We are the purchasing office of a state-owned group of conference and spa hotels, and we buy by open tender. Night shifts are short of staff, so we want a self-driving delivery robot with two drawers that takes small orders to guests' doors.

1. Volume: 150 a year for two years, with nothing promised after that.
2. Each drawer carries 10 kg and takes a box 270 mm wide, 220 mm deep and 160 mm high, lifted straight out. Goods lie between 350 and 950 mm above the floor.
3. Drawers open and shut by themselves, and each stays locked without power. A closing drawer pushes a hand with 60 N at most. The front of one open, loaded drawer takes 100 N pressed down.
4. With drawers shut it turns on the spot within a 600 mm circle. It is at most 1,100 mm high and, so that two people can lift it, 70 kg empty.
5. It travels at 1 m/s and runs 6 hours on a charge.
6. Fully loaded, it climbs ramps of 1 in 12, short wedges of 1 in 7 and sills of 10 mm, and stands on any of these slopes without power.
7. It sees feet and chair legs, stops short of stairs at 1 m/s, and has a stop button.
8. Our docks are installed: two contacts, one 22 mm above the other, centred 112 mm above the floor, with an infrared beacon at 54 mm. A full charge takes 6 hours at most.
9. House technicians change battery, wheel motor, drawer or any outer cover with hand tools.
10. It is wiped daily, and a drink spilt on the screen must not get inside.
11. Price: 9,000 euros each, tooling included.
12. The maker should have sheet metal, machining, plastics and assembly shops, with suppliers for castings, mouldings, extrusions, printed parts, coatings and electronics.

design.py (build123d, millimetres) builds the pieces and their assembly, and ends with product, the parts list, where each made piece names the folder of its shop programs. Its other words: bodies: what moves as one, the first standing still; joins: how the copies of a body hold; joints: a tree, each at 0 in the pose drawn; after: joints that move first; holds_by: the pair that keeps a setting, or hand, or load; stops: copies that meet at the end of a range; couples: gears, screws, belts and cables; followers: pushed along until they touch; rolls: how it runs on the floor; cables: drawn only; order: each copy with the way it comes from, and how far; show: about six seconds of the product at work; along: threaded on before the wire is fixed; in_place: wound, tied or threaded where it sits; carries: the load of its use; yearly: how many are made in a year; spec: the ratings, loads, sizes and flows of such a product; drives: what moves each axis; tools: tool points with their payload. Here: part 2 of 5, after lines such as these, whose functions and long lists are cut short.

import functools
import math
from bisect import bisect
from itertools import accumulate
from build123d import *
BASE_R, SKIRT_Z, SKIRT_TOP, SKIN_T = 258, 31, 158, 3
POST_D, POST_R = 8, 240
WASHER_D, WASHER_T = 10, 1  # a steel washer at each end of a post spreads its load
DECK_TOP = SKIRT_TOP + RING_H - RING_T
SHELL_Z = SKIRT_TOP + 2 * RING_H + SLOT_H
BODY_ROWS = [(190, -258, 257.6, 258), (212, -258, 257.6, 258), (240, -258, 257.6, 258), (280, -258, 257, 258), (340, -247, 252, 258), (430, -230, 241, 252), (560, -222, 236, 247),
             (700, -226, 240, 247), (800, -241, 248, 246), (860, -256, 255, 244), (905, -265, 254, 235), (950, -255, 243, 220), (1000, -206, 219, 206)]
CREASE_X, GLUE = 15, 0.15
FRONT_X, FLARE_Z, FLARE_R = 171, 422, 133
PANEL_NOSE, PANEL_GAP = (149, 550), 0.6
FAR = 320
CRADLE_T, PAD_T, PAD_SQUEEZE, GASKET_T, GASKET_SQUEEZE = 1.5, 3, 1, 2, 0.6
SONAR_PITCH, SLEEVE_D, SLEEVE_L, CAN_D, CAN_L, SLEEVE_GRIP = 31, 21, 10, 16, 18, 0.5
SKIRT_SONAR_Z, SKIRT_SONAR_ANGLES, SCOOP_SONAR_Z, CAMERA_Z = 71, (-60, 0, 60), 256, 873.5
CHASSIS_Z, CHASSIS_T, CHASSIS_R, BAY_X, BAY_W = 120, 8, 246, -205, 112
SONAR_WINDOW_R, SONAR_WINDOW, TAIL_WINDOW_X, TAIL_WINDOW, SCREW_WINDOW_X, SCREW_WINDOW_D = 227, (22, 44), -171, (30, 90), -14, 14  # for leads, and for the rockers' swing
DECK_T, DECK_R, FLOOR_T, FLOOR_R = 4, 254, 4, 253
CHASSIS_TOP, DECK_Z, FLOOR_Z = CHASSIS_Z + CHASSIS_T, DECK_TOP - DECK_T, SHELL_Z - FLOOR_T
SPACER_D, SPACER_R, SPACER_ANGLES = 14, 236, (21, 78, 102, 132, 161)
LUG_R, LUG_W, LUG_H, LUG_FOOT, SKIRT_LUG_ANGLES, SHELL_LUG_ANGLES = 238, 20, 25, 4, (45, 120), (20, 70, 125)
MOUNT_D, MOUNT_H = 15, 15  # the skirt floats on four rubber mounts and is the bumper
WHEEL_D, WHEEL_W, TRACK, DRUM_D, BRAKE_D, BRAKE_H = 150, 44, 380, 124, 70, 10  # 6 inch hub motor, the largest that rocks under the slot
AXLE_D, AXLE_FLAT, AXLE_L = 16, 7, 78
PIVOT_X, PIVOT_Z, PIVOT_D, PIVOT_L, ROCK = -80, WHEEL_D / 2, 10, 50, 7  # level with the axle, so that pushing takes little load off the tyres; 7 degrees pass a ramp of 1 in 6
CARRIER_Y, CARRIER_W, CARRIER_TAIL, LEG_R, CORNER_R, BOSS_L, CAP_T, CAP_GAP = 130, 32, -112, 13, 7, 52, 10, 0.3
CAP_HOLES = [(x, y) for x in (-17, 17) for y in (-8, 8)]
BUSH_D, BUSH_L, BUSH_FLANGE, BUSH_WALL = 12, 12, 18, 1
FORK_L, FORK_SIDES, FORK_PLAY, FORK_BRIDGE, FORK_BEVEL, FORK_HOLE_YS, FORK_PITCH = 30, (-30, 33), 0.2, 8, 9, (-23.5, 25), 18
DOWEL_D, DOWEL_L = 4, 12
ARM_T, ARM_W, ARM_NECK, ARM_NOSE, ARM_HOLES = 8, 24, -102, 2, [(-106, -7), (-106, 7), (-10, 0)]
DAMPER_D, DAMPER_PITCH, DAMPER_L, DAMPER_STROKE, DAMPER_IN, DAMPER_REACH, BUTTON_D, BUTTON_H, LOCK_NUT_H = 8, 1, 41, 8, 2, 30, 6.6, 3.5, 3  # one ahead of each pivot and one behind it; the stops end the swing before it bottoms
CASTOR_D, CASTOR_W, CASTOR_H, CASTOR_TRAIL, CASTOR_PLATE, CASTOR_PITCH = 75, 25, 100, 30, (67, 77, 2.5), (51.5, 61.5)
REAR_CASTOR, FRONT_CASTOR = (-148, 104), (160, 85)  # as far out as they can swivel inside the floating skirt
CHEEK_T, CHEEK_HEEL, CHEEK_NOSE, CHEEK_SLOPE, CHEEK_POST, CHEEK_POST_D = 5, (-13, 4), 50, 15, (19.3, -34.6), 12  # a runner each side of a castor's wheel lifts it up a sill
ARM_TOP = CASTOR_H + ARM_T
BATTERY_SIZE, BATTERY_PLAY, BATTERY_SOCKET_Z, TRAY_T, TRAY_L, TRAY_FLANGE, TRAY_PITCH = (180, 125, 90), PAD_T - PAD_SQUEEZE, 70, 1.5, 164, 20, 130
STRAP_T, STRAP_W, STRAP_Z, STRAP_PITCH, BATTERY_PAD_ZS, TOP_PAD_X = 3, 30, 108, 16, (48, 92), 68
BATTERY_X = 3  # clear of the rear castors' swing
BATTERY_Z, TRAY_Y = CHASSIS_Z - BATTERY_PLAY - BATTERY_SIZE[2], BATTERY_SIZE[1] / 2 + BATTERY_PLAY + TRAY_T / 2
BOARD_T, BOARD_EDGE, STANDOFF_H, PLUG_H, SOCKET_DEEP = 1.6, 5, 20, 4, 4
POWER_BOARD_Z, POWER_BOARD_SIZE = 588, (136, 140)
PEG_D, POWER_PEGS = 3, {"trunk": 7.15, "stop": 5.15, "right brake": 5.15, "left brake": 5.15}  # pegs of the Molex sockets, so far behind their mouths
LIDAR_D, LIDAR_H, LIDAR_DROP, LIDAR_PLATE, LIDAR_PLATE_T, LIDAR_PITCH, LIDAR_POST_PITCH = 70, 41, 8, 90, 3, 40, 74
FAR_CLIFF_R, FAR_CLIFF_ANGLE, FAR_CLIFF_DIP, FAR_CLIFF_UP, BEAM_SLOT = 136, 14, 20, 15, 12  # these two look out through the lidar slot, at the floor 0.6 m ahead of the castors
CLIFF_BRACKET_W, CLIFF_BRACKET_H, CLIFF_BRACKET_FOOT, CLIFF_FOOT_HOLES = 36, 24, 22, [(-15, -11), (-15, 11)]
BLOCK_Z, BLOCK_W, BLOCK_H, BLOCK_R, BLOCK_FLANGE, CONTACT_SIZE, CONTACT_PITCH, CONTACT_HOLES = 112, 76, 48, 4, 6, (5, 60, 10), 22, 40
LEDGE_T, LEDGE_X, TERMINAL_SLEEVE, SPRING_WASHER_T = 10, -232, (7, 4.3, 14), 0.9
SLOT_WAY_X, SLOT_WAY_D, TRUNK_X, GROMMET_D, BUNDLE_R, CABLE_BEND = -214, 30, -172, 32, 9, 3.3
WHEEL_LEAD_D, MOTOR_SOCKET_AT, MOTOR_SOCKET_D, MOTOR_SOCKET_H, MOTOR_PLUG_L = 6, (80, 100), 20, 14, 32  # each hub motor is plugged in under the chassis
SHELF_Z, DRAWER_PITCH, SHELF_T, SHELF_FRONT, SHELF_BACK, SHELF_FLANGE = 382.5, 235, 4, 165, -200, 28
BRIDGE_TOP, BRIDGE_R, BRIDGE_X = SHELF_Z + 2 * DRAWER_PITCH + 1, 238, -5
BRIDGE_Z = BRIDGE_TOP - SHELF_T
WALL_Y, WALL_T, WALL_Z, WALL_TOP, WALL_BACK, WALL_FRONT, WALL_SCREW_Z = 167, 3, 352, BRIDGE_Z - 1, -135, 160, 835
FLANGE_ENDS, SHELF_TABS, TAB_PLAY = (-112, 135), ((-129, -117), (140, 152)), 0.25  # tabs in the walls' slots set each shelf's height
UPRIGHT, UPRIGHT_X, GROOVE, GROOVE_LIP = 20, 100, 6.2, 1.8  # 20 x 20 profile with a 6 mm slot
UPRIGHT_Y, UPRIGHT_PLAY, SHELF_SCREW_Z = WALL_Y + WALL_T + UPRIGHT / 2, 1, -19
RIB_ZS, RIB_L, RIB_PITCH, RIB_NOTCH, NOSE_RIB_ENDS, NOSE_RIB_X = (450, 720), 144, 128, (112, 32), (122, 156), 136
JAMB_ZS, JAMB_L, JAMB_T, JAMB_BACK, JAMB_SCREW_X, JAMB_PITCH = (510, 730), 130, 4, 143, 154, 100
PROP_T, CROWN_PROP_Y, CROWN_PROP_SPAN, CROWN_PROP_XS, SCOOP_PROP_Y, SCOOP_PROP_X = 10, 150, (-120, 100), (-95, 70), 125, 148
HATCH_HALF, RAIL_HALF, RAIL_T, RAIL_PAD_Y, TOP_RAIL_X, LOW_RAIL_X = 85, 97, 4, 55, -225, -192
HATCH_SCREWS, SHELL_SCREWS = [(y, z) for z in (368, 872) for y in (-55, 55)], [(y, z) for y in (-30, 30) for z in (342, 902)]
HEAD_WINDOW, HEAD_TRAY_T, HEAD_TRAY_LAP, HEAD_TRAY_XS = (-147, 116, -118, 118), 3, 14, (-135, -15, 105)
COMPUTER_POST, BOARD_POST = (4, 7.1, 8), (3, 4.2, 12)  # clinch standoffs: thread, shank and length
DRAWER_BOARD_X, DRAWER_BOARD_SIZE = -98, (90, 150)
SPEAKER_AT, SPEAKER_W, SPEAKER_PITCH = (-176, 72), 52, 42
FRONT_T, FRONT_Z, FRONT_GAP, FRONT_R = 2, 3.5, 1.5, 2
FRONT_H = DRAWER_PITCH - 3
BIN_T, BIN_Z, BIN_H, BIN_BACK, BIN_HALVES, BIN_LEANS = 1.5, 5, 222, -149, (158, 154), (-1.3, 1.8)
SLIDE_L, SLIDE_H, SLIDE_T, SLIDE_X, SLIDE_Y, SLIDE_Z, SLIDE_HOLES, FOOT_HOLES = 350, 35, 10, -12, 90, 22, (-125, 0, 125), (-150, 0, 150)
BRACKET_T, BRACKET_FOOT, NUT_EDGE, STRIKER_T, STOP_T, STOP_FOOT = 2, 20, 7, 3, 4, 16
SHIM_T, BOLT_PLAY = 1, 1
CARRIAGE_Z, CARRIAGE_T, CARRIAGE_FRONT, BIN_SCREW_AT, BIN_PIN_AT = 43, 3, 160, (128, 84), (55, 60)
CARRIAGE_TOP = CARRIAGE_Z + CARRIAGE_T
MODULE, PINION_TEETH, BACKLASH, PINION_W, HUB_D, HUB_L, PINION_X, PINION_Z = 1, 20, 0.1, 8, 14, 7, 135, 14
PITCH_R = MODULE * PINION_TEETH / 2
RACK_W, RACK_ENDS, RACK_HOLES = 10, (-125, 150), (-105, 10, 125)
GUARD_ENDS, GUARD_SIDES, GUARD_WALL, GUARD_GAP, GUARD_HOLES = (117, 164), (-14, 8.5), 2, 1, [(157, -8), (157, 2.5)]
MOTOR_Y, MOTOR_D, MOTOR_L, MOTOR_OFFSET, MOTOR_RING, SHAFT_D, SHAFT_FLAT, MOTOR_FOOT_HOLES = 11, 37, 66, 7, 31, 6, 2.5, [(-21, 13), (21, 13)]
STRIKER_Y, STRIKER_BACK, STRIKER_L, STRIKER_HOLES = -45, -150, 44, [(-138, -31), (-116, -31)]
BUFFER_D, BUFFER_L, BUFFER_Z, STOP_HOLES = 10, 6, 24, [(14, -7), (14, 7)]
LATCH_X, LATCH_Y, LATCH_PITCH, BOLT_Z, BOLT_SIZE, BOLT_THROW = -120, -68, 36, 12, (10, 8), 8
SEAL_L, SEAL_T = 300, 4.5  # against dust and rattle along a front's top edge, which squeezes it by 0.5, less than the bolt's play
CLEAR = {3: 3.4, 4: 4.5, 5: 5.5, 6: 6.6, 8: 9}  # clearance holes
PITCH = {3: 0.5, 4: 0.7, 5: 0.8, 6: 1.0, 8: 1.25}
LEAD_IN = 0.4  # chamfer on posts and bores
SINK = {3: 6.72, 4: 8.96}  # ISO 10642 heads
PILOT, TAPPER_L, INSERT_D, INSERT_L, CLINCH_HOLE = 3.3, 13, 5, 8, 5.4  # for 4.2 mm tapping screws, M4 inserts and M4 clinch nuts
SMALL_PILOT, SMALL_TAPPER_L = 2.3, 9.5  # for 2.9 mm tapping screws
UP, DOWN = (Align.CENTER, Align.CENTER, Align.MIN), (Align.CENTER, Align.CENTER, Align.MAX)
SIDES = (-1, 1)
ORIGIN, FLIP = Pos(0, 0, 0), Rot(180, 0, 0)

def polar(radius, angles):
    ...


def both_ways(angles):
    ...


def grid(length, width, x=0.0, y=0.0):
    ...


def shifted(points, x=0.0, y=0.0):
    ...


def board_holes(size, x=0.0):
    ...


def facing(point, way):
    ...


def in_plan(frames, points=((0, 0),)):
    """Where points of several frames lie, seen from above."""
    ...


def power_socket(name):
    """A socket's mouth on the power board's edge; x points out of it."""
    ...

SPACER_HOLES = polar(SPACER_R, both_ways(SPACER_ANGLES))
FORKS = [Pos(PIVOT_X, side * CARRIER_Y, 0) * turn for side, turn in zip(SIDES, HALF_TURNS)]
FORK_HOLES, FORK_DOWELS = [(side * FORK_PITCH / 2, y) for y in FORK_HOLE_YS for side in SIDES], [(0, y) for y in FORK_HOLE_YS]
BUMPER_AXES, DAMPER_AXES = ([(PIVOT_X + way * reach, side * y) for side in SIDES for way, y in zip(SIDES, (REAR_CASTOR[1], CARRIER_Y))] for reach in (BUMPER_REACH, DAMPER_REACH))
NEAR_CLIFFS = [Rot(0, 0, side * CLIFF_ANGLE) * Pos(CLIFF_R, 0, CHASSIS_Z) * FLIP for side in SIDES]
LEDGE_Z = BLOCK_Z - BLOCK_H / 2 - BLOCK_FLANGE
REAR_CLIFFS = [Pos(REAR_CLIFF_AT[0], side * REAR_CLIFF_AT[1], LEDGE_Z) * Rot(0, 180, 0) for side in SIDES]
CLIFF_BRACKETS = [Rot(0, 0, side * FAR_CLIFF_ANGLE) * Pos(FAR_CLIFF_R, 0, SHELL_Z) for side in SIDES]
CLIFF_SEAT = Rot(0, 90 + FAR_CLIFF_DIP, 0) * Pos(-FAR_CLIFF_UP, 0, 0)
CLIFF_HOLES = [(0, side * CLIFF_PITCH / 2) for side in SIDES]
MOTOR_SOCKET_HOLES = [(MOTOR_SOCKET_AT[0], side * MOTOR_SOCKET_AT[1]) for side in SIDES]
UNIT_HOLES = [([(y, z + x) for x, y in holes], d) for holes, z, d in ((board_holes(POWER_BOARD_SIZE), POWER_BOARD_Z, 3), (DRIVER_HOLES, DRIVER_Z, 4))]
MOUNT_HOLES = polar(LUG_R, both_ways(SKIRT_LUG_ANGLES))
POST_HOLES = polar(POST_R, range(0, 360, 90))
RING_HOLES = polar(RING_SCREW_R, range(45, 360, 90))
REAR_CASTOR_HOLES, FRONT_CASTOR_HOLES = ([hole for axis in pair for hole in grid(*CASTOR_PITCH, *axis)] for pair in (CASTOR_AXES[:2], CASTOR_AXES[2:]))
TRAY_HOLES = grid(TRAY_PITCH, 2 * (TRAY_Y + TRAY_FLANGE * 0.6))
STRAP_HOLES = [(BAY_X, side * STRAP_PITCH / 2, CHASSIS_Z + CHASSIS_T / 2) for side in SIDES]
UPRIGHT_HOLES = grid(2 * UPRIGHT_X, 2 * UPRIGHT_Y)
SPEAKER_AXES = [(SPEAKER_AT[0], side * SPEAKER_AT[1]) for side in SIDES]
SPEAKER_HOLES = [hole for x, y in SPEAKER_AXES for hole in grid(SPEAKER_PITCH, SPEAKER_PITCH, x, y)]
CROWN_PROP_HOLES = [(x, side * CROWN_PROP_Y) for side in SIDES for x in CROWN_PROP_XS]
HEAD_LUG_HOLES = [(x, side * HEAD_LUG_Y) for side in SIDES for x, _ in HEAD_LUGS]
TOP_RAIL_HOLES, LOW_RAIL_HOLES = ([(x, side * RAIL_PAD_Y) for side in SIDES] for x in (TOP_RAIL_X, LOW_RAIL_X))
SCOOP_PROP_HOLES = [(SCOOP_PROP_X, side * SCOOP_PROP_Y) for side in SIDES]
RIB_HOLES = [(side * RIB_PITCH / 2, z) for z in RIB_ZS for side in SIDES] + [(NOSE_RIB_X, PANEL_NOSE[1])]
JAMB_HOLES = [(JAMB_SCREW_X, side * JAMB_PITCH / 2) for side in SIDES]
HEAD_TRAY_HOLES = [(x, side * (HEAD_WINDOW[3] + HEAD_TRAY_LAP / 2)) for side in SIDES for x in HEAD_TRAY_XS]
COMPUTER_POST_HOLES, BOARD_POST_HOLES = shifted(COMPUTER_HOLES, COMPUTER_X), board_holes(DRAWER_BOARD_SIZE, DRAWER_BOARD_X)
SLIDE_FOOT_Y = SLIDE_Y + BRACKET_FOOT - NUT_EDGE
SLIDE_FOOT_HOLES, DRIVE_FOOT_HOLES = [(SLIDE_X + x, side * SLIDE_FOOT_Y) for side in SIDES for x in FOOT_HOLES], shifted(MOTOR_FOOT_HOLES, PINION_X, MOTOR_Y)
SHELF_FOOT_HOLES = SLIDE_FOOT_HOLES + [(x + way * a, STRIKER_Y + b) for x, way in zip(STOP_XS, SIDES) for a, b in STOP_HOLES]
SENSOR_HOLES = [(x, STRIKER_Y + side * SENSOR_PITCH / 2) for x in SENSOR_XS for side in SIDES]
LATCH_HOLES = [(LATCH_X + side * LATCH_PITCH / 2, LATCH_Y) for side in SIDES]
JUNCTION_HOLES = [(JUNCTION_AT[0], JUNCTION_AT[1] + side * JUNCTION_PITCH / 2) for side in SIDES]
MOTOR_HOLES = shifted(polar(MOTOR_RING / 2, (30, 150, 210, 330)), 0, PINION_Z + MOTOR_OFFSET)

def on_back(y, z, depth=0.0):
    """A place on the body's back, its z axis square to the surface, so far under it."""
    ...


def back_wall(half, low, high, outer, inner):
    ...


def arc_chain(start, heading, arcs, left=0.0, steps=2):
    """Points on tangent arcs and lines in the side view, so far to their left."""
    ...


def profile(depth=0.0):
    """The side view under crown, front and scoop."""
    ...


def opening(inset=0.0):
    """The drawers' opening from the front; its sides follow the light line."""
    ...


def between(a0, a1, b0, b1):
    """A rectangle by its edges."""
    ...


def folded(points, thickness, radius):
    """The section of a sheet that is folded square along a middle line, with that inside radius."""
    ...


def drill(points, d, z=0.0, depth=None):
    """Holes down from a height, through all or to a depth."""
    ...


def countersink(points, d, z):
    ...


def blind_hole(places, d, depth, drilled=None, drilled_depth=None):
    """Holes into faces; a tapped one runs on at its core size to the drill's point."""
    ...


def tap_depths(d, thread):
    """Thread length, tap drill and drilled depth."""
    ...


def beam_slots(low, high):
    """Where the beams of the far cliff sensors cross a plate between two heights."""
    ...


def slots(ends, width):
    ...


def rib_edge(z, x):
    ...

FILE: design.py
def panel_rib(k):
    """Its curved edge is bonded to a side panel, and its two feet are screwed to the wall; leads and air pass between them."""
    edge, face = functools.partial(rib_edge, RIB_ZS[k]), -WALL_Y - WALL_T
    back, front = -RIB_L / 2, RIB_L / 2
    with BuildPart() as rib:
        with BuildSketch():
            with BuildLine():
                for end in (back, front):
                    ThreePointArc(edge(CREASE_X), edge((CREASE_X + end) / 2), edge(end))
                Polyline(edge(back), (back, face), (front, face), edge(front))
            make_face()
            with Locations((0, face)):
                RectangleRounded(RIB_NOTCH[0], 2 * RIB_NOTCH[1], 3, mode=Mode.SUBTRACT)
        extrude(amount=PROP_T / 2, both=True, dir=(0, 0, 1))
        blind_hole([facing((side * RIB_PITCH / 2, face, 0), (0, 1, 0)) for side in SIDES], PILOT, 1, PILOT, TAPPER_L)
    return rib.part


def make_lower_rib():
    return panel_rib(0)


def make_upper_rib():
    return panel_rib(1)


def make_nose_rib():
    """Holds a shell half where it is narrowest, between the side panel's nose and the light line."""
    edge, face = functools.partial(rib_edge, PANEL_NOSE[1]), -WALL_Y - WALL_T
    back, front = NOSE_RIB_ENDS
    with BuildPart() as rib:
        with BuildSketch():
            with BuildLine():
                ThreePointArc(edge(back), edge((back + front) / 2), edge(front))
                Polyline(edge(back), (back, face), (front, face), edge(front))
            make_face()
        extrude(amount=PROP_T / 2, both=True, dir=(0, 0, 1))
        blind_hole([facing((NOSE_RIB_X, face, 0), (0, 1, 0))], PILOT, 1, PILOT, TAPPER_L)
    return rib.part


def make_jamb_rail():
    """Lies on a side wall; its front edge is bonded behind a jamb of the fascia."""
    with BuildPart() as rail:
        with BuildSketch():
            add(between(JAMB_BACK, FRONT_X - SKIN_T - GLUE, -JAMB_L / 2, JAMB_L / 2))
        extrude(amount=JAMB_T)
        countersink(JAMB_HOLES, 4, JAMB_T)
    return rail.part


def hatch_rail(seat, end, holes):
    """Lies behind the edges of hatch, shell halves and panels; two pads stand on the plate at its seat."""
    low, high = sorted((seat, end))
    screws = [(y, z) for y, z in HATCH_SCREWS + SHELL_SCREWS if low < z < high]
    with BuildPart() as rail:
        add(back_wall(RAIL_HALF, low, high, SKIN_T + GLUE, SKIN_T + RAIL_T))
        with Locations(*[on_back(y, z, SKIN_T + RAIL_T / 2) for y, z in screws]):
            Cylinder(INSERT_D, INSERT_L + 1, align=DOWN)
        for x, y in holes:
            for z in (seat, seat + math.copysign(TAPPER_L + 1, end - seat)):
                wall = [(on_back(edge, z, SKIN_T + RAIL_T / 2).position.X, edge) for edge in (y + 8, y - 8)]
                with BuildSketch(Plane.XY.offset(z)):
                    Polygon(*wall, (x + 7, y - 8), (x + 7, y + 8), align=None)
            loft()
        blind_hole([Pos(x, y, seat) for x, y in holes], PILOT, TAPPER_L - 1)
        blind_hole([on_back(y, z, SKIN_T) for y, z in screws], INSERT_D, INSERT_L + 1.5)
    return rail.part


def make_top_rail():
    return hatch_rail(BRIDGE_TOP, SHELL_SCREWS[1][1] + 12, TOP_RAIL_HOLES)


def make_low_rail():
    return hatch_rail(SHELF_Z - SHELF_T, SHELL_SCREWS[0][1] - 12, LOW_RAIL_HOLES)


def make_crown_prop():
    with BuildPart() as prop:
        with BuildSketch(Plane.XZ):
            add(profile(SKIN_T + GLUE))
            add(between(*CROWN_PROP_SPAN, BRIDGE_TOP, BODY_ROWS[-1][0]), mode=Mode.INTERSECT)
            with Locations((sum(CROWN_PROP_XS) / 2, BRIDGE_TOP + 50)):
                RectangleRounded(130, 70, 20, mode=Mode.SUBTRACT)
        extrude(amount=PROP_T / 2, both=True)
        blind_hole([Pos(x, 0, BRIDGE_TOP) * FLIP for x in CROWN_PROP_XS], PILOT, 1, PILOT, TAPPER_L)
    return prop.part


def make_scoop_prop():
    top = SHELF_Z - SHELF_T
    with BuildPart() as prop:
        with BuildSketch(Plane.XZ):
            add(profile(SKIN_T + GLUE))
            Polygon((SCOOP_PROP_X - 14, top), (SCOOP_PROP_X - 14, top - 25), (FRONT_X + 14, top - 50), (FRONT_X + 52, top - 30), (FRONT_X + 52, top), align=None, mode=Mode.INTERSECT)
        extrude(amount=PROP_T / 2, both=True)
        blind_hole([Pos(SCOOP_PROP_X, 0, top)], PILOT, 1, PILOT, TAPPER_L)
    return prop.part


# ---------------------------------------------------------------- base
STRAP_THREAD = 10


def make_chassis_plate():
    with BuildPart() as plate:
        with BuildSketch():
            Circle(CHASSIS_R)
            with Locations((BAY_X - 30, 0)):
                RectangleRounded(60, BAY_W, 5, mode=Mode.SUBTRACT)
            with Locations(*[Rot(0, 0, angle) * Pos(SONAR_WINDOW_R, 0) for angle in SKIRT_SONAR_ANGLES]):
                RectangleRounded(*SONAR_WINDOW, 5, mode=Mode.SUBTRACT)
            RectangleRounded(100, 90, 10, mode=Mode.SUBTRACT)  # airs the battery
            with Locations(*[(0, side * TRACK / 2) for side in SIDES]):
                RectangleRounded(WHEEL_D - 6, WHEEL_W + 8, 5, mode=Mode.SUBTRACT)
            with Locations(*[(0, side * (TRACK + WHEEL_W) / 2) for side in SIDES]):  # for the brake's dome
                RectangleRounded(BRAKE_D / 2 + 10, 2 * BRAKE_H + 6, 5, mode=Mode.SUBTRACT)
            with Locations(*[(TAIL_WINDOW_X, side * REAR_CASTOR[1]) for side in SIDES]):
                RectangleRounded(*TAIL_WINDOW, 5, mode=Mode.SUBTRACT)
        extrude(amount=CHASSIS_T)
        drill(SPACER_HOLES + in_plan(FORKS, FORK_HOLES), CLEAR[6])
        drill(in_plan(FORKS, FORK_DOWELS), DOWEL_D + 0.05)
        drill([(SCREW_WINDOW_X, side * CARRIER_Y) for side in SIDES], SCREW_WINDOW_D)
        drill(MOTOR_SOCKET_HOLES, MOTOR_SOCKET_D + 0.4)
        drill(DAMPER_AXES, DAMPER_D)
        drill(FRONT_CASTOR_HOLES, 8)
        drill(TRAY_HOLES + MOUNT_HOLES, 4)
        drill(in_plan(NEAR_CLIFFS, CLIFF_HOLES), 3)
        blind_hole([facing((x, y, z - CHASSIS_Z), (-1, 0, 0)) for x, y, z in STRAP_HOLES], 4, *tap_depths(4, STRAP_THREAD))
    return plate.part


def make_deck():
    with BuildPart() as deck:
        Cylinder(DECK_R, DECK_T, align=UP)
        drill([(0, 0)], LIDAR_D + 6)
        drill([(SLOT_WAY_X, 0)], SLOT_WAY_D - SLEEVE_GRIP)
        drill(POST_HOLES, CLEAR[5])
        drill(RING_HOLES + grid(LIDAR_POST_PITCH, LIDAR_POST_PITCH), 3)
        countersink(SPACER_HOLES, 4, DECK_T)
    return deck.part


def upright_slots():
    """They let the uprights follow the shelves' width."""
    with BuildSketch() as slots:
        with Locations(*UPRIGHT_HOLES):
            SlotCenterToCenter(2 * UPRIGHT_PLAY, CLEAR[5], rotation=90)
    return slots.sketch


def make_body_floor():
    with BuildPart() as floor:
        Cylinder(FLOOR_R, FLOOR_T, align=UP)
        drill([(SLOT_WAY_X, 0)], SLOT_WAY_D - SLEEVE_GRIP)
        extrude(upright_slots(), FLOOR_T, mode=Mode.SUBTRACT)
        drill(POST_HOLES, CLEAR[5])
        extrude(slots(beam_slots(FLOOR_Z, SHELL_Z), BEAM_SLOT), FLOOR_T, mode=Mode.SUBTRACT)
        drill(polar(LUG_R, both_ways(SHELL_LUG_ANGLES)), 4)
        drill(RING_HOLES + in_plan(CLIFF_BRACKETS, CLIFF_FOOT_HOLES), 3)
    return floor.part

def make_cliff_bracket():
    """Its web leans forward and aims a far cliff sensor at the floor."""
    lean = math.radians(FAR_CLIFF_DIP)
    top, inner = (CLIFF_BRACKET_H * math.sin(lean), CLIFF_BRACKET_H * math.cos(lean)), (-BRACKET_T * math.tan(math.pi / 4 - lean / 2), BRACKET_T)
    with BuildPart() as bracket:
        with BuildSketch(Plane.XZ) as section:
            Polygon((-CLIFF_BRACKET_FOOT, 0), (0, 0), top, *shifted([top], -BRACKET_T * math.cos(lean), BRACKET_T * math.sin(lean)), inner, (-CLIFF_BRACKET_FOOT, BRACKET_T), align=None)
            fillet(section.vertices().sort_by_distance((0, 0))[0], 2 * BRACKET_T)
            fillet(section.vertices().sort_by_distance(inner)[0], BRACKET_T)
        extrude(amount=CLIFF_BRACKET_W / 2, both=True)
        drill(CLIFF_FOOT_HOLES, CLEAR[3], BRACKET_T, BRACKET_T)
        blind_hole([CLIFF_SEAT * Pos(hole) for hole in CLIFF_HOLES], 3, BRACKET_T + 1)
    return bracket.part


POST_L = FLOOR_Z - DECK_TOP - 2 * WASHER_T
POST_THREADS, PILLAR_THREADS = ((5, 10), (5, 10)), ((6, 14), (4, 10))  # size and length, below and above


def pillar(d, length, threads):
    with BuildPart() as post:
        Cylinder(d / 2, length, align=UP)
        chamfer(post.edges().filter_by(GeomType.CIRCLE), LEAD_IN)
        for place, (size, thread) in zip((FLIP, Pos(0, 0, length)), threads):
            blind_hole([place], size, *tap_depths(size, thread))
    return post.part


def make_slot_post():
    return pillar(POST_D, POST_L, POST_THREADS)


def make_deck_spacer():
    return pillar(SPACER_D, DECK_Z - CHASSIS_TOP, PILLAR_THREADS)


BOSS_Z = WHEEL_D / 2 - AXLE_FLAT + CAP_GAP
CAP_THREAD, SCREW_THREAD, DOWEL_HOLE = 16, 14, 8
FORK_HALF = CARRIER_W / 2 + BUSH_WALL + FORK_PLAY
PIVOT_SEAT = FORK_SIDES[0] - FORK_PLAY + PIVOT_L


def carrier_outline():
    """The axle's boss, a belly round the pivot, and a tail that clears the swivelling castor."""
    belly, tail = PIVOT_Z - LEG_R, CASTOR_D + 4
    corners = [(PIVOT_X - LEG_R - 4, tail), (PIVOT_X - LEG_R + 8, belly), (PIVOT_X + LEG_R, belly), (PIVOT_X + LEG_R + 14, BOSS_Z)]
    with BuildSketch() as outline:
        Polygon((BOSS_L / 2, BOSS_Z), (BOSS_L / 2, CASTOR_H), (CARRIER_TAIL, CASTOR_H), (CARRIER_TAIL, tail), *corners, align=None)
        fillet([outline.vertices().sort_by_distance(corner)[0] for corner in corners], CORNER_R)
        with Locations((0, WHEEL_D / 2 - AXLE_D / 4)):
            SlotCenterToCenter(AXLE_D / 2, AXLE_D, rotation=90, mode=Mode.SUBTRACT)
    return outline.sketch


def make_wheel_carrier():
    mouths = [facing((PIVOT_X, side * CARRIER_W / 2, PIVOT_Z), (0, side, 0)) for side in SIDES]
    with BuildPart() as carrier:
        with BuildSketch(Plane.XZ):
            add(carrier_outline())
        extrude(amount=CARRIER_W / 2, both=True)
        blind_hole(mouths[:1], BUSH_D, CARRIER_W)  # H7 for the bushes
        with Locations(*mouths):
            Cone(BUSH_D / 2, BUSH_D / 2 + BUSH_WALL, BUSH_WALL, align=DOWN, mode=Mode.SUBTRACT)
        blind_hole([Pos(x, y, BOSS_Z) * FLIP for x, y in CAP_HOLES], 6, *tap_depths(6, CAP_THREAD))
        blind_hole([Pos(x, y, CASTOR_H) for x, y in ARM_HOLES], 6, *tap_depths(6, SCREW_THREAD))
    return carrier.part


def fork_outline():
    foot, bridge = PIVOT_Z - LEG_R, CHASSIS_Z - FORK_BRIDGE
    with BuildSketch() as outline:
        add(between(*FORK_SIDES, foot, CHASSIS_Z))
        add(between(-FORK_HALF, FORK_HALF, foot, bridge), mode=Mode.SUBTRACT)
        fillet(outline.vertices().filter_by_position(Axis.Y, bridge, bridge), CORNER_R)
        chamfer(outline.vertices().group_by(Axis.Y)[0], 1)
    return outline.sketch


def make_pivot_fork():
    """The shoulder of the pivot screw, ISO 7379, lies in both legs."""
    mouth = facing((0, FORK_SIDES[0], PIVOT_Z), (0, -1, 0))
    with BuildPart() as fork:
        with BuildSketch(Plane.YZ):
            add(fork_outline())
        extrude(amount=FORK_L / 2, both=True)
        with BuildSketch(Plane.XZ) as side:  # bevelled where the castor's wheel swings past
            add(between(-FORK_L / 2, FORK_L / 2, PIVOT_Z - LEG_R, CHASSIS_Z))
            chamfer(side.vertices().group_by(Axis.Y)[0], FORK_BEVEL)
        extrude(amount=FAR, both=True, mode=Mode.INTERSECT)
        blind_hole([mouth], 8, FORK_SIDES[1] - FORK_SIDES[0])
        blind_hole([mouth], PIVOT_D, PIVOT_SEAT - FORK_SIDES[0])
        with Locations(mouth):
            Cone(PIVOT_D / 2, PIVOT_D / 2 + LEAD_IN, LEAD_IN, align=DOWN, mode=Mode.SUBTRACT)
        blind_hole([Pos(x, y, CHASSIS_Z) for x, y in FORK_HOLES], 6, *tap_depths(6, SCREW_THREAD))
        blind_hole([Pos(x, y, CHASSIS_Z) for x, y in FORK_DOWELS], DOWEL_D, DOWEL_HOLE - 0.5, DOWEL_D - 0.1, DOWEL_HOLE)
    return fork.part


def make_rocker_arm():
    """Lies on the carrier, holds the rear castor and both bump stops, and bears on both dampers; the right one is turned over."""
    x, y = REAR_CASTOR[0], REAR_CASTOR[1] - CARRIER_Y
    back, front, inner = x - CASTOR_PLATE[0] / 2 - 2, x + CASTOR_PLATE[0] / 2 + 2, y - CASTOR_PLATE[1] / 2
    with BuildPart() as arm:
        with BuildSketch() as outline:
            Polygon((back, inner), (front, inner), (ARM_NECK, y - BUTTON_D), (ARM_NECK, -ARM_W / 2), (ARM_NOSE, -ARM_W / 2), (ARM_NOSE, ARM_W / 2), (ARM_NECK, ARM_W / 2),
                    (ARM_NECK - 8, CARRIER_W / 2), (back, CARRIER_W / 2), align=None)
            fillet(outline.vertices(), 6)
        extrude(amount=ARM_T)
        drill(ARM_HOLES, CLEAR[6])
        drill(grid(*CASTOR_PITCH, x, y), 8)
        drill(shifted(BUMPER_AXES[2:], 0, -CARRIER_Y), 6)
    return arm.part


CASTOR_AXLE, CASTOR_HUB, CASTOR_RACE, CASTOR_CROWN, AXLE_HEX = (-CASTOR_TRAIL, 0, CASTOR_D / 2 - CASTOR_H), 32, 50, -11.5, 12.8
CASTOR_FORK_W, CHEEK_THREADS = CASTOR_HUB + 2 * CASTOR_PLATE[2], ((5, 10), (5, 10))


def make_castor_cheek():
    """It sits on a hexagon of the castor's axle. A sill of up to 20 mm slides along its sloping edge, until the wheel has 4 mm left to climb."""
    heel, axle, (x, z) = (CHEEK_HEEL[0], CHEEK_HEEL[1] - CASTOR_H), CASTOR_AXLE[::2], CHEEK_POST
    nose = (CHEEK_NOSE, heel[1] + (CHEEK_NOSE - heel[0]) * math.tan(math.radians(CHEEK_SLOPE)))
    with BuildPart() as cheek:
        with BuildSketch() as outline:
            Polygon(heel, nose, (nose[0], nose[1] + 10), (x + 6, z + 8), (x - 6, z + 8), (axle[0] - 14, axle[1] + 10), (axle[0] - 14, axle[1] - 12), align=None)
            fillet(outline.vertices(), 3)
            with Locations(axle):
                RegularPolygon(AXLE_HEX / 2 + 0.1, 6, major_radius=False, rotation=30, mode=Mode.SUBTRACT)
        extrude(amount=CHEEK_T / 2, both=True)
        blind_hole([Pos(CHEEK_POST)], CLEAR[5], CHEEK_T)
    return cheek.part


def make_cheek_post():
    """Ties both cheeks, and bears on the front edges of the castor's fork when a sill lifts them."""
    return pillar(CHEEK_POST_D, CASTOR_FORK_W, CHEEK_THREADS)


def make_castor_pad():
    with BuildPart() as pad:
        with BuildSketch():
            RectangleRounded(CASTOR_PLATE[0] + 4, CASTOR_PLATE[1] + 4, 10)
        extrude(amount=CHASSIS_Z - CASTOR_H)
        drill(grid(*CASTOR_PITCH), CLEAR[8])
    return pad.part


def make_axle_cap():
    with BuildPart() as cap:
        with BuildSketch():
            RectangleRounded(BOSS_L, CARRIER_W, 4)
        extrude(amount=CAP_T)
        drill(CAP_HOLES, CLEAR[6])
    return cap.part


def tube(outer, inner, length):
    with BuildPart() as sleeve:
        Cylinder(outer / 2, length, align=UP)
        Hole(inner / 2)
    return sleeve.part


BATTERY_END = BATTERY_SIZE[0] / 2 + BATTERY_PLAY


def make_battery_tray():
    """Hangs under the chassis, open at the back, where the battery slides out."""
    floor, flange, half, stop = BATTERY_Z - TRAY_T / 2, CHASSIS_Z - TRAY_T / 2, TRAY_Y + TRAY_FLANGE, BATTERY_X + BATTERY_END + TRAY_T / 2
    with BuildPart() as tray:
        with BuildSketch(Plane.YZ):
            add(folded([(-half, flange), (-TRAY_Y, flange), (-TRAY_Y, floor), (TRAY_Y, floor), (TRAY_Y, flange), (half, flange)], TRAY_T, TRAY_T))
        extrude(amount=TRAY_L / 2, both=True)
        with BuildSketch(Plane.XZ):  # the front stop
            add(folded([(TRAY_L / 2, floor), (stop, floor), (stop, BATTERY_PAD_ZS[0] + 12)], TRAY_T, TRAY_T))
        extrude(amount=STRAP_W, both=True)
        drill(TRAY_HOLES, CLEAR[4], CHASSIS_Z, TRAY_T)
    return tray.part


def make_battery_strap():
    """Screwed to the chassis's rear edge, it pushes the battery against the tray's stop."""
    tab, face = BAY_X - STRAP_T / 2, BATTERY_X - BATTERY_END - STRAP_T / 2
    with BuildPart() as strap:
        with BuildSketch(Plane.XZ):
            add(folded([(tab, CHASSIS_TOP + 2), (tab, STRAP_Z), (face, STRAP_Z), (face, BATTERY_PAD_ZS[1] - 12)], STRAP_T, STRAP_T))
        extrude(amount=STRAP_W / 2, both=True)
        blind_hole([facing(point, (1, 0, 0)) for point in STRAP_HOLES], CLEAR[4], STRAP_T + 1)
    return strap.part


def make_battery_pad():
    with BuildPart() as pad:
        with BuildSketch():
            RectangleRounded(20, STRAP_W - 2, 2)
        extrude(amount=PAD_T)
    return pad.part


def make_lidar_plate():
    with BuildPart() as plate:
        with BuildSketch():
            RectangleRounded(LIDAR_PLATE, LIDAR_PLATE, 8)
        extrude(amount=LIDAR_PLATE_T)
        drill(grid(LIDAR_PITCH, LIDAR_PITCH) + grid(LIDAR_POST_PITCH, LIDAR_POST_PITCH), CLEAR[3])
    return plate.part


BLOCK_FACE, BLOCK_BACK, CONTACT_SUNK = -BASE_R - 1, -BASE_R + 12, 2
CONTACT_ZS = [BLOCK_Z + side * CONTACT_PITCH / 2 for side in SIDES]


def make_contact_block():
    with BuildPart() as block:
        with BuildSketch(Plane.YZ.offset(BLOCK_BACK)):
            with Locations((0, BLOCK_Z)):
                RectangleRounded(BLOCK_W + 2 * BLOCK_FLANGE, BLOCK_H + 2 * BLOCK_FLANGE, 5)
        extrude(amount=-20)
        Cylinder(BASE_R - SKIN_T - GLUE, SKIRT_TOP, align=UP, mode=Mode.INTERSECT)
        with BuildSketch(Plane.YZ.offset(BLOCK_BACK)):
            with Locations((0, BLOCK_Z)):
                RectangleRounded(BLOCK_W, BLOCK_H, BLOCK_R)
        extrude(amount=BLOCK_FACE - BLOCK_BACK)
        with BuildSketch(Plane.YZ.offset(BLOCK_FACE)):
            with Locations(*[(0, z) for z in CONTACT_ZS]):
                Rectangle(CONTACT_SIZE[1] + 0.6, CONTACT_SIZE[2] + 0.6)
        extrude(amount=CONTACT_SUNK, mode=Mode.SUBTRACT)
        with BuildSketch(Plane.XY.offset(LEDGE_Z)):  # a ledge for the rear cliff sensors
            add(between(BLOCK_BACK - 2, LEDGE_X, -BLOCK_W / 2 - BLOCK_FLANGE, BLOCK_W / 2 + BLOCK_FLANGE))
            with Locations(*in_plan(REAR_CLIFFS, CLIFF_HOLES)):
                Circle(SMALL_PILOT / 2, mode=Mode.SUBTRACT)
        extrude(amount=LEDGE_T)
        blind_hole([facing((BLOCK_BACK, side * CONTACT_HOLES / 2, z), (1, 0, 0)) for z in CONTACT_ZS for side in SIDES], CLEAR[3], 15)
        blind_hole([facing((BLOCK_BACK, 0, z), (1, 0, 0)) for z in CONTACT_ZS], TERMINAL_SLEEVE[0] + 0.6, 15)
    return block.part


def make_charging_contact():
    """Two screws hold it. A third clamps the lead's ring to it through a brass sleeve, with no plastic in that stack."""
    with BuildPart() as contact:
        Box(*CONTACT_SIZE, align=(Align.MAX, Align.CENTER, Align.CENTER))
        blind_hole([facing((0, side * CONTACT_HOLES / 2, 0), (1, 0, 0)) for side in SIDES], 3, 10)
        blind_hole([facing((0, 0, 0), (1, 0, 0))], 4, 10)
    return contact.part


def bare_board(size, pegs=()):
    with BuildPart() as board:
        with BuildSketch():
            Rectangle(*size)
        extrude(amount=BOARD_T)
        drill(board_holes(size), 3.2)
        if pegs:
            drill(pegs, PEG_D)
    return board.part


def make_power_board():
    return bare_board(POWER_BOARD_SIZE, in_plan([power_socket(name) * Pos(-behind, 0, 0) for name, behind in POWER_PEGS.items()]))


def make_drawer_board():
    return bare_board(DRAWER_BOARD_SIZE)


# ---------------------------------------------------------------- upper frame
UPRIGHT_THREAD = 16


def upright_outline():
    half, lip = UPRIGHT / 2, UPRIGHT / 2 - GROOVE_LIP
    groove = [(half, -half + 1), (half, -GROOVE / 2), (lip, -GROOVE / 2), (lip, -5.5), (6.7, -5.5), (3.9, -2.7)]
    face = groove + [(x, -y) for x, y in groove[::-1]]
    return [point for c, s in ((1, 0), (0, 1), (-1, 0), (0, -1)) for point in [(c * x - s * y, s * x + c * y) for x, y in face]]


def make_upright():
    length = BRIDGE_Z - SHELL_Z
    with BuildPart() as upright:
        with BuildSketch():
            Polygon(*upright_outline(), align=None)
            Circle((5 - PITCH[5]) / 2, mode=Mode.SUBTRACT)
        extrude(amount=length)
        blind_hole([Pos(0, 0, 0), Pos(0, 0, length)], 5, UPRIGHT_THREAD)
    return upright.part


WALL_HOLES = [(side * UPRIGHT_X, z) for z in (SHELF_Z + SHELF_SCREW_Z, SHELF_Z + DRAWER_PITCH + SHELF_SCREW_Z, WALL_SCREW_Z) for side in SIDES]


def make_side_wall():
    """It stands on the body floor by two legs. The left one carries the power board outside, and the right one the wheel driver."""
    with BuildPart() as wall:
        with BuildSketch(Plane.XZ) as outline:
            add(between(WALL_BACK, WALL_FRONT, WALL_Z, WALL_TOP))
            with Locations(*[(side * UPRIGHT_X, (SHELL_Z + WALL_Z) / 2) for side in SIDES]):
                Rectangle(UPRIGHT, WALL_Z - SHELL_Z)
            fillet(outline.vertices(), 3)
            for back, front in SHELF_TABS:
                for top in (SHELF_Z, SHELF_Z + DRAWER_PITCH):
                    add(between(back - TAB_PLAY, front + TAB_PLAY, top - SHELF_T - TAB_PLAY, top + TAB_PLAY), mode=Mode.SUBTRACT)
            for holes, d in ((WALL_HOLES, CLEAR[5]), (RIB_HOLES, CLEAR[4]), ([hole for z in JAMB_ZS for hole in shifted(JAMB_HOLES, 0, z)], 4), *UNIT_HOLES):
                with Locations(*holes):
                    Circle(d / 2, mode=Mode.SUBTRACT)
        extrude(amount=WALL_T / 2, both=True)
    return wall.part


def make_shelf():
    side_y, flat_y, tip_y = WALL_Y - SHELF_T / 2, WALL_Y - 2 * SHELF_T - 3, WALL_Y + WALL_T
    with BuildPart() as shelf:
        with BuildSketch(Plane.YZ.offset(FLANGE_ENDS[0])):
            add(folded([(-side_y, -SHELF_FLANGE), (-side_y, -SHELF_T / 2), (side_y, -SHELF_T / 2), (side_y, -SHELF_FLANGE)], SHELF_T, SHELF_T))
        extrude(amount=FLANGE_ENDS[1] - FLANGE_ENDS[0])
        with BuildSketch() as outline:
            edge = [(SHELF_FRONT, flat_y), (WALL_BACK, flat_y), (SHELF_BACK + 14, SLIDE_Y + BRACKET_FOOT), (SHELF_BACK, 75)]
            Polygon(*edge, *[(x, -y) for x, y in edge[::-1]], align=None)
            for ends in SHELF_TABS:
                add(between(*ends, -tip_y, tip_y))
            chamfer([corner for corner in outline.vertices() if abs(corner.Y) > WALL_Y], 1)
        extrude(amount=SHELF_T, dir=(0, 0, -1))
        drill([(TRUNK_X, 0)], GROMMET_D)
        drill(SHELF_FOOT_HOLES + DRIVE_FOOT_HOLES + LOW_RAIL_HOLES + SCOOP_PROP_HOLES + GUARD_HOLES, CLEAR[4])
        drill(SENSOR_HOLES + LATCH_HOLES + JUNCTION_HOLES, 3)
        blind_hole([facing((a * UPRIGHT_X, b * side_y, SHELF_SCREW_Z), (0, b, 0)) for a in SIDES for b in SIDES], CLEAR[5], SHELF_T)
    return shelf.part


def make_top_bridge():
    with BuildPart() as bridge:
        with BuildSketch() as outline:
            with Locations((BRIDGE_X, 0)):
                Circle(BRIDGE_R)
            add(between(SHELF_FRONT, FAR, -FAR, FAR), mode=Mode.SUBTRACT)
            add(between(*HEAD_WINDOW), mode=Mode.SUBTRACT)
            fillet(outline.face().inner_wires()[0].vertices(), 8)
            add(upright_slots(), mode=Mode.SUBTRACT)
        extrude(amount=SHELF_T)
        drill([(TRUNK_X, 0)], GROMMET_D)
        drill(SPEAKER_AXES, SPEAKER_W - 8)
        drill(CROWN_PROP_HOLES + HEAD_LUG_HOLES + TOP_RAIL_HOLES, CLEAR[4])
        drill(SPEAKER_HOLES + HEAD_TRAY_HOLES, 3)
    return bridge.part


def make_head_tray():
    """Closes the bridge's window from below. With the upper bin off, it comes down with computer and drawer board, and their plugs are at hand."""
    back, front, _, half = HEAD_WINDOW
    with BuildPart() as tray:
        with BuildSketch() as outline:
            add(between(back - 3, front + 3, -half - HEAD_TRAY_LAP, half + HEAD_TRAY_LAP))
            fillet(outline.vertices(), 6)
        extrude(amount=HEAD_TRAY_T)
        drill(COMPUTER_POST_HOLES, COMPUTER_POST[1])
        drill(BOARD_POST_HOLES, BOARD_POST[1])
        with Locations(*[Pos(x, y, 0) * FLIP for x, y in HEAD_TRAY_HOLES]):
            CounterSinkHole(CLEAR[3] / 2, SINK[3] / 2, counter_sink_angle=90)
    return tray.part


# ---------------------------------------------------------------- drawers
def angle(height, foot, length, thickness=BRACKET_T):
    """An angle along x: its web's inner face on y = 0, its foot toward +y on z = 0."""
    with BuildPart() as part:
        with BuildSketch(Plane.YZ):
            add(folded([(-thickness / 2, height), (-thickness / 2, thickness / 2), (foot, thickness / 2)], thickness, thickness))
        extrude(amount=length / 2, both=True)
    return part.part


def web_holes(points, d):
    blind_hole([facing((x, 0, z), (0, 1, 0)) for x, z in points], d, STOP_T + 1)


def make_slide_bracket():
    with BuildPart() as bracket:
        add(angle(SLIDE_Z + SLIDE_H / 2 - 2, BRACKET_FOOT, SLIDE_L - 20))
        web_holes([(x, SLIDE_Z) for x in SLIDE_HOLES], CLEAR[4])
        drill([(x, SLIDE_FOOT_Y - SLIDE_Y) for x in FOOT_HOLES], CLINCH_HOLE, BRACKET_T, BRACKET_T)
    return bracket.part


MOTOR_BRACKET_L, MOTOR_BRACKET_FOOT = MOTOR_D + 19, BRACKET_FOOT + 2


def make_motor_bracket():
    with BuildPart() as bracket:
        add(angle(PINION_Z + MOTOR_OFFSET + 14, MOTOR_BRACKET_FOOT, MOTOR_BRACKET_L))
        with Locations((0, BRACKET_FOOT / 2, 0)):
            Box(24, 2 * BRACKET_FOOT, 9, mode=Mode.SUBTRACT)  # the gearbox hangs between the feet
        web_holes([(0, PINION_Z - SHIM_T)], 12.3)  # pilot for the gearbox's boss
        web_holes(shifted(MOTOR_HOLES, 0, -SHIM_T), CLEAR[3])
        drill(MOTOR_FOOT_HOLES, CLINCH_HOLE, BRACKET_T, BRACKET_T)
    return bracket.part


def make_motor_shim():
    """Slides in under the motor's bracket; a thicker or thinner one sets the pinion's mesh."""
    with BuildPart() as shim:
        with BuildSketch():
            add(between(-MOTOR_BRACKET_L / 2, MOTOR_BRACKET_L / 2, BRACKET_T, MOTOR_BRACKET_FOOT))
            with Locations(*[(x, y / 2) for x, y in MOTOR_FOOT_HOLES]):
                SlotCenterToCenter(MOTOR_FOOT_HOLES[0][1], CLEAR[4], rotation=90, mode=Mode.SUBTRACT)
        extrude(amount=SHIM_T)
    return shim.part


def make_stop_angle():
    with BuildPart() as stop:
        add(angle(BUFFER_Z + 7, STOP_FOOT, 28, STOP_T))
        web_holes([(0, BUFFER_Z)], 4)
        drill([(b, a - STOP_T) for a, b in STOP_HOLES], 4, STOP_T, STOP_T)
    return stop.part


def make_striker():
    """Meets both buffers, passes through both sensors and takes the latch bolt."""
    top = CARRIAGE_Z - STRIKER_T / 2
    with BuildPart() as striker:
        with BuildSketch(Plane.YZ.offset(STRIKER_BACK)):
            add(folded([(STRIKER_Y, 4), (STRIKER_Y, top), (STRIKER_HOLES[0][1] + 7, top)], STRIKER_T, STRIKER_T))
        extrude(amount=STRIKER_L)
        with BuildSketch(Plane.XZ.offset(-STRIKER_Y)):
            with Locations((LATCH_X, BOLT_Z)):
                RectangleRounded(*[size + 2 * BOLT_PLAY for size in BOLT_SIZE], 0.5)
        extrude(amount=STRIKER_T, both=True, mode=Mode.SUBTRACT)
        drill(STRIKER_HOLES, 3, CARRIAGE_Z, STRIKER_T)
    return striker.part


CARRIAGE_Y = SLIDE_Y + SLIDE_T + CARRIAGE_T / 2
BIN_SCREW_HOLES = [(BIN_SCREW_AT[0], side * BIN_SCREW_AT[1]) for side in SIDES]
BIN_PINS = [facing((BIN_BACK, side * BIN_PIN_AT[0], BIN_PIN_AT[1]), (1, 0, 0)) for side in SIDES]


def make_carriage():
    top, back = CARRIAGE_Z + CARRIAGE_T / 2, BIN_BACK + CARRIAGE_T
    with BuildPart() as carriage:
        with BuildSketch(Plane.YZ.offset(back + 2)):
            add(folded([(-CARRIAGE_Y, SLIDE_Z - 10), (-CARRIAGE_Y, top), (CARRIAGE_Y, top), (CARRIAGE_Y, SLIDE_Z - 10)], CARRIAGE_T, CARRIAGE_T))
        extrude(amount=CARRIAGE_FRONT - back - 2)
        with BuildSketch(Plane.XZ):  # the bin is pushed back onto two pins in this flange
            add(folded([(BIN_BACK - CARRIAGE_T / 2, BIN_PIN_AT[1] + 9), (BIN_BACK - CARRIAGE_T / 2, top), (back + 5, top)], CARRIAGE_T, CARRIAGE_T))
        extrude(amount=BIN_PIN_AT[0] + 15, both=True)
        with BuildSketch(Plane.XY.offset(top)):
            with GridLocations(1, 96, 1, 2):
                RectangleRounded(180, 50, 12)
        extrude(amount=CARRIAGE_T, both=True, mode=Mode.SUBTRACT)
        countersink([(x, 0) for x in RACK_HOLES] + STRIKER_HOLES, 3, CARRIAGE_TOP)
        drill(BIN_SCREW_HOLES, CLINCH_HOLE, CARRIAGE_TOP, CARRIAGE_T)
        blind_hole(BIN_PINS, CLINCH_HOLE, CARRIAGE_T + 1)
        blind_hole([facing((SLIDE_X + x, side * CARRIAGE_Y, SLIDE_Z), (0, side, 0)) for side in SIDES for x in SLIDE_HOLES], CLEAR[4], CARRIAGE_T)
    return carriage.part

RACK_PITCH_Z, RACK_THREAD = PINION_Z + PITCH_R, 10
RACK_GAPS = range(math.ceil((RACK_ENDS[0] + 3 - PINION_X) / (math.pi * MODULE)), math.floor((RACK_ENDS[1] - 3 - PINION_X) / (math.pi * MODULE)) + 1)


def make_rack():
    half, lean = math.pi * MODULE / 4 + BACKLASH / 2, math.tan(math.radians(20))
    tip, root = RACK_PITCH_Z - MODULE, RACK_PITCH_Z + 1.25 * MODULE
    gap = [(-half - MODULE * lean, tip), (-half + 1.25 * MODULE * lean, root), (half - 1.25 * MODULE * lean, root), (half + MODULE * lean, tip)]
    teeth = [(PINION_X + k * math.pi * MODULE + x, z) for k in RACK_GAPS for x, z in gap]
    with BuildPart() as rack:
        with BuildSketch(Plane.XZ):
            Polygon((RACK_ENDS[0], CARRIAGE_Z), (RACK_ENDS[0], tip), *teeth, (RACK_ENDS[1], tip), (RACK_ENDS[1], CARRIAGE_Z), align=None)
        extrude(amount=RACK_W / 2, both=True)
        blind_hole([Pos(x, 0, CARRIAGE_Z) for x in RACK_HOLES], 3, *tap_depths(3, RACK_THREAD))
    return rack.part


SET_SCREW_Z = PINION_W + HUB_L / 2


def make_pinion():
    base, root, tip = PITCH_R * math.cos(math.radians(20)), PITCH_R - 1.25 * MODULE, PITCH_R + MODULE
    involute = lambda r: math.tan(math.acos(min(base / r, 1))) - math.acos(min(base / r, 1))
    half = lambda r: (math.pi * MODULE / 2 - BACKLASH) / (2 * PITCH_R) + involute(PITCH_R) - involute(r)
    point = lambda r, turn: (r * math.cos(turn), r * math.sin(turn))
    with BuildPart() as pinion:
        with BuildSketch():
            with BuildLine():
                for k in range(PINION_TEETH):
                    middle, step = 2 * math.pi * k / PINION_TEETH, 2 * math.pi / PINION_TEETH
                    for side in SIDES:
                        Line(*[point(r, middle + side * half(r)) for r in (root, base)])
                        ThreePointArc(*[point(r, middle + side * half(r)) for r in (base, PITCH_R, tip)])
                    ThreePointArc(*[point(tip, middle + side * half(tip)) for side in (-1, 0, 1)])
                    ThreePointArc(point(root, middle + half(root)), point(root, middle + step / 2), point(root, middle + step - half(root)))
            make_face()
        extrude(amount=PINION_W)
        Cylinder(HUB_D / 2, PINION_W + HUB_L, align=UP)
        Hole(SHAFT_D / 2)
        blind_hole([facing((HUB_D / 2, 0, SET_SCREW_Z), (1, 0, 0))], 3, HUB_D / 2)
    return pinion.part


def make_pinion_guard():
    """A hood over the pinion, closed at one side by the motor's bracket. The rack enters it by a channel too narrow for a finger, 29 mm ahead of the mesh."""
    reach, half = PITCH_R + MODULE + GUARD_WALL, RACK_W / 2 + GUARD_GAP
    with BuildPart() as guard:
        with BuildSketch():
            add(between(*GUARD_ENDS, *GUARD_SIDES))
            add(between(0, PINION_X + MOTOR_RING / 2 + GUARD_WALL, half, FAR), mode=Mode.SUBTRACT)  # room for the motor's screws
        extrude(amount=CARRIAGE_Z - GUARD_GAP)
        with BuildSketch():
            add(between(PINION_X - reach, PINION_X + reach, GUARD_SIDES[0] + GUARD_WALL, half))
        extrude(amount=PINION_Z + reach, mode=Mode.SUBTRACT)
        with BuildSketch(Plane.YZ):
            add(between(-half, half, RACK_PITCH_Z - MODULE - GUARD_GAP, CARRIAGE_Z))
        extrude(amount=FAR, mode=Mode.SUBTRACT)
        blind_hole([Pos(hole) * FLIP for hole in GUARD_HOLES], PILOT, 1, PILOT, TAPPER_L)
    return guard.part


FLARE_START = FLARE_Z - SHELF_Z


def flare_x(z):
    """Where the back of the lower front lies at a height: its foot sweeps out toward the scoop."""
    return FRONT_X + FLARE_R - math.sqrt((FLARE_R + FRONT_T) ** 2 - (FLARE_START - z) ** 2)


def drawer_front(k):
    top = FRONT_Z + FRONT_H
    with BuildPart() as front:
        with BuildSketch(Plane.XZ):
            add(between(FRONT_X - FRONT_T, FRONT_X, FRONT_Z if k else FLARE_START, top))
            if not k:
                sweep = math.degrees(math.asin((FLARE_START - FRONT_Z) / FLARE_R))
                faces = [arc_chain((FRONT_X, FLARE_START), -90, [(FLARE_R, sweep)], -behind)[0] for behind in (0, FRONT_T)]
                with BuildLine():
                    for arc in faces:
                        ThreePointArc(*arc)
                    for end in (0, -1):
                        Line(*[arc[end] for arc in faces])
                make_face()
        extrude(amount=FAR, both=True)
        with BuildSketch(Plane.YZ) as outline:
            with Locations((0, -SHELF_Z - k * DRAWER_PITCH)):
                add(opening(FRONT_GAP))
            add(between(-FAR, FAR, FRONT_Z if k else 1, top), mode=Mode.INTERSECT)
            fillet(outline.vertices(), FRONT_R)
        extrude(amount=FAR, dir=(1, 0, 0), mode=Mode.INTERSECT)
    return front.part


def make_lower_front():
    return drawer_front(0)


def make_upper_front():
    return drawer_front(1)


def bin_side(k):
    """It hangs below the bin's floor and hides the slides."""
    face = FRONT_X - FRONT_T
    with BuildPart() as side:
        with BuildSketch(Plane.XZ):
            with BuildLine():
                if k:
                    Polyline((face, 0), (face, BIN_H), (BIN_BACK, BIN_H), (BIN_BACK, 0), close=True)
                else:
                    flare = [(flare_x(z), z - BIN_Z) for z in (BIN_Z, FLARE_START / 2, FLARE_START)]
                    ThreePointArc(*flare)
                    Polyline(flare[-1], (face, BIN_H), (BIN_BACK, BIN_H), (BIN_BACK, 0), flare[0])
            make_face()
        extrude(amount=BIN_T / 2, both=True, dir=(0, 1, 0))
    return side.part


def make_lower_bin_side():
    return bin_side(0)


def make_upper_bin_side():
    return bin_side(1)


def bin_floor(k):
    """Floor and back wall of a bin."""
    inside = lambda z: BIN_HALVES[k] - BIN_T + (z - BIN_Z) * math.tan(math.radians(BIN_LEANS[k])) - 0.02
    low, top = CARRIAGE_TOP, BIN_Z + BIN_H
    face = FRONT_X - FRONT_T
    with BuildPart() as floor:
        with BuildSketch(Plane.XZ):
            add(folded([(BIN_BACK + BIN_T / 2, top), (BIN_BACK + BIN_T / 2, low + BIN_T / 2), (face, low + BIN_T / 2)], BIN_T, 2))
        extrude(amount=FAR, both=True)
        with BuildSketch(Plane.YZ):
            Polygon((-inside(0), 0), (inside(0), 0), (inside(top + 1), top + 1), (-inside(top + 1), top + 1), align=None)
        extrude(amount=FAR, both=True, mode=Mode.INTERSECT)
        drill(BIN_SCREW_HOLES, CLEAR[4], low + BIN_T, BIN_T)
        blind_hole(BIN_PINS, 7.8, 2 * BIN_T)
    return floor.part


def make_lower_bin_floor():
    return bin_floor(0)


def make_upper_bin_floor():
    return bin_floor(1)


def make_drawer_seal():
    """Soft open-cell foam, 5 kPa at a quarter of its thickness: about 3 N on a shut front."""
    with BuildPart() as seal:
        with BuildSketch():
            add(between(0, SEAL_T, -SEAL_L / 2, SEAL_L / 2))
        extrude(amount=-SHELF_T)
    return seal.part


# ---------------------------------------------------------------- bought parts
@functools.cache
def screw(kind, d, length):
    head, high, key = {"button": ((1.9 if d < 6 else 1.75) * d, 0.55 * d, 0.62 * d), "cap": (1.5 * d + 1, d, 0.8 * d), "sunk": (2.24 * d, 0, 0.62 * d),
                       "tapping": (1.9 * d, 0.81 * d, 0.62 * d), "set": (d, 0, d / 2)}[kind]
    heads = {"button": [(head / 2, 0), (head / 2, 0.2 * high), (0.38 * head, 0.72 * high), (0.22 * head, high)], "cap": [(head / 2, 0), (head / 2, 0.9 * high), (head / 2 - 0.1 * high, high)],
             "sunk": [(head / 2, 0)], "tapping": [(head / 2, 0), (head / 2, 0.55 * high), (0.32 * head, high)], "set": []}
    point = (0.8 * d, 0.1 * d) if kind == "tapping" else (0.12 * d, 0.38 * d)
    with BuildPart() as part:
        with BuildSketch(Plane.XZ):
            Polygon((0, -length), (point[1], -length), (d / 2, point[0] - length), (d / 2, (d - head) / 2 if kind == "sunk" else 0), *heads[kind], (0, high), align=None)
        revolve(axis=Axis.Z)
        with BuildSketch(Plane.XY.offset(high)):
            RegularPolygon(key / 2, 6, major_radius=False)
        extrude(amount=-0.4 * d, mode=Mode.SUBTRACT)
    return part.part


def make_standoff():
    with BuildPart() as standoff:
        with BuildSketch():
            RegularPolygon(2.75, 6, major_radius=False)
        extrude(amount=STANDOFF_H)
        Cylinder(1.5, 6, align=DOWN)
        drill([(0, 0)], 3, STANDOFF_H, 7)
    return standoff.part


def clinch_standoff(d, shank, length):
    return tube(shank, d, length)


def make_dowel():
    with BuildPart() as dowel:
        Cylinder(DOWEL_D / 2, DOWEL_L, align=UP)
        chamfer(dowel.edges().filter_by(GeomType.CIRCLE), LEAD_IN)
    return dowel.part


def make_pivot_screw():
    """The end of its shoulder lies on z = 0."""
    radius = PIVOT_D / 2 - 0.01
    with BuildPart() as pin:
        with BuildSketch(Plane.XZ):
            Polygon((0, -13), (3.25, -13), (4, -12.25), (4, -2.8), (3.1, -2.8), (3.1, 0), (radius - 0.3, 0), (radius, 0.3), (radius, PIVOT_L), (8, PIVOT_L), (8, PIVOT_L + 6.4), (7.4, PIVOT_L + 7),
                    (0, PIVOT_L + 7), align=None)
        revolve(axis=Axis.Z)
        with BuildSketch(Plane.XY.offset(PIVOT_L + 7)):
            RegularPolygon(2.5, 6, major_radius=False)
        extrude(amount=-4.2, mode=Mode.SUBTRACT)
    return pin.part


def make_pivot_bush():
    with BuildPart() as bush:
        Cylinder(BUSH_FLANGE / 2, BUSH_WALL, align=UP)
        Cylinder(BUSH_D / 2, BUSH_L - BUSH_WALL, align=DOWN)
        Hole(PIVOT_D / 2 + 0.02)
    return bush.part


def make_skirt_mount():
    with BuildPart() as mount:
        Cylinder(MOUNT_D / 2, MOUNT_H, align=UP)
        Cylinder(2, 10, align=DOWN)
        drill([(0, 0)], 4, MOUNT_H, 5)
    return mount.part


def make_insert():
    with BuildPart() as insert:
        Cylinder(INSERT_D / 2, INSERT_L, align=DOWN)
        Hole(2)
    return insert.part


def make_clinch_nut():
    with BuildPart() as nut:
        Cylinder(3.95, 2, align=UP)
        Cylinder(2.7, 0.9, align=DOWN)
        Hole(2)
    return nut.part


def make_slot_nut():
    with BuildPart() as nut:
        with BuildSketch(Plane.YZ):
            half = [(2.95, 1.2), (2.95, 0), (4.9, 0), (4.9, -1.4), (3.1, -3.2)]
            Polygon(*half, *[(-y, z) for y, z in half[::-1]], align=None)
        extrude(amount=7.5, both=True)
        with Locations((5, 0, -2.7)):
            Sphere(1.6)  # the sprung ball holds it where it is put
        Hole(2.5)
    return nut.part


def rubber_buffer(d, length, thread, stud):
    with BuildPart() as buffer:
        Cylinder(d / 2, length, align=UP)
        fillet(buffer.edges().group_by(Axis.Z)[-1], d / 10)
        Cylinder(thread / 2, stud, align=DOWN)
    return buffer.part


def make_conduit():
    """Guards the cables where they cross the lidar slot; it grips in the deck and the floor."""
    return tube(SLOT_WAY_D, SLOT_WAY_D - 4, SHELL_Z - DECK_Z + 4)


def make_motor_socket():
    """Its flange lies under the chassis, on z = 0; the motor's plug screws onto its lower end."""
    with BuildPart() as socket:
        Cylinder(MOTOR_SOCKET_D / 2, MOTOR_SOCKET_H, align=UP)
        Cylinder(MOTOR_SOCKET_D / 2, 10, align=DOWN)
        with BuildSketch():
            RegularPolygon(12, 6, major_radius=False)
        extrude(amount=-3)
    return socket.part


def make_motor_plug():
    """The mouth of its coupling nut lies on z = 0."""
    with BuildPart() as plug:
        Cylinder(12, 14, align=DOWN)
        with Locations((0, 0, -14)):
            Cone(6, 10, MOTOR_PLUG_L - 14, align=DOWN)
        drill([(0, 0)], MOTOR_SOCKET_D, 0, 6)
    return plug.part


DAMPER_Z = ARM_TOP + BUTTON_H + DAMPER_STROKE - DAMPER_IN
DAMPER_ROD_D, DAMPER_PISTON = 2.5, (5, 3, 12)  # the piston's diameter and length, and how far up the body it stops
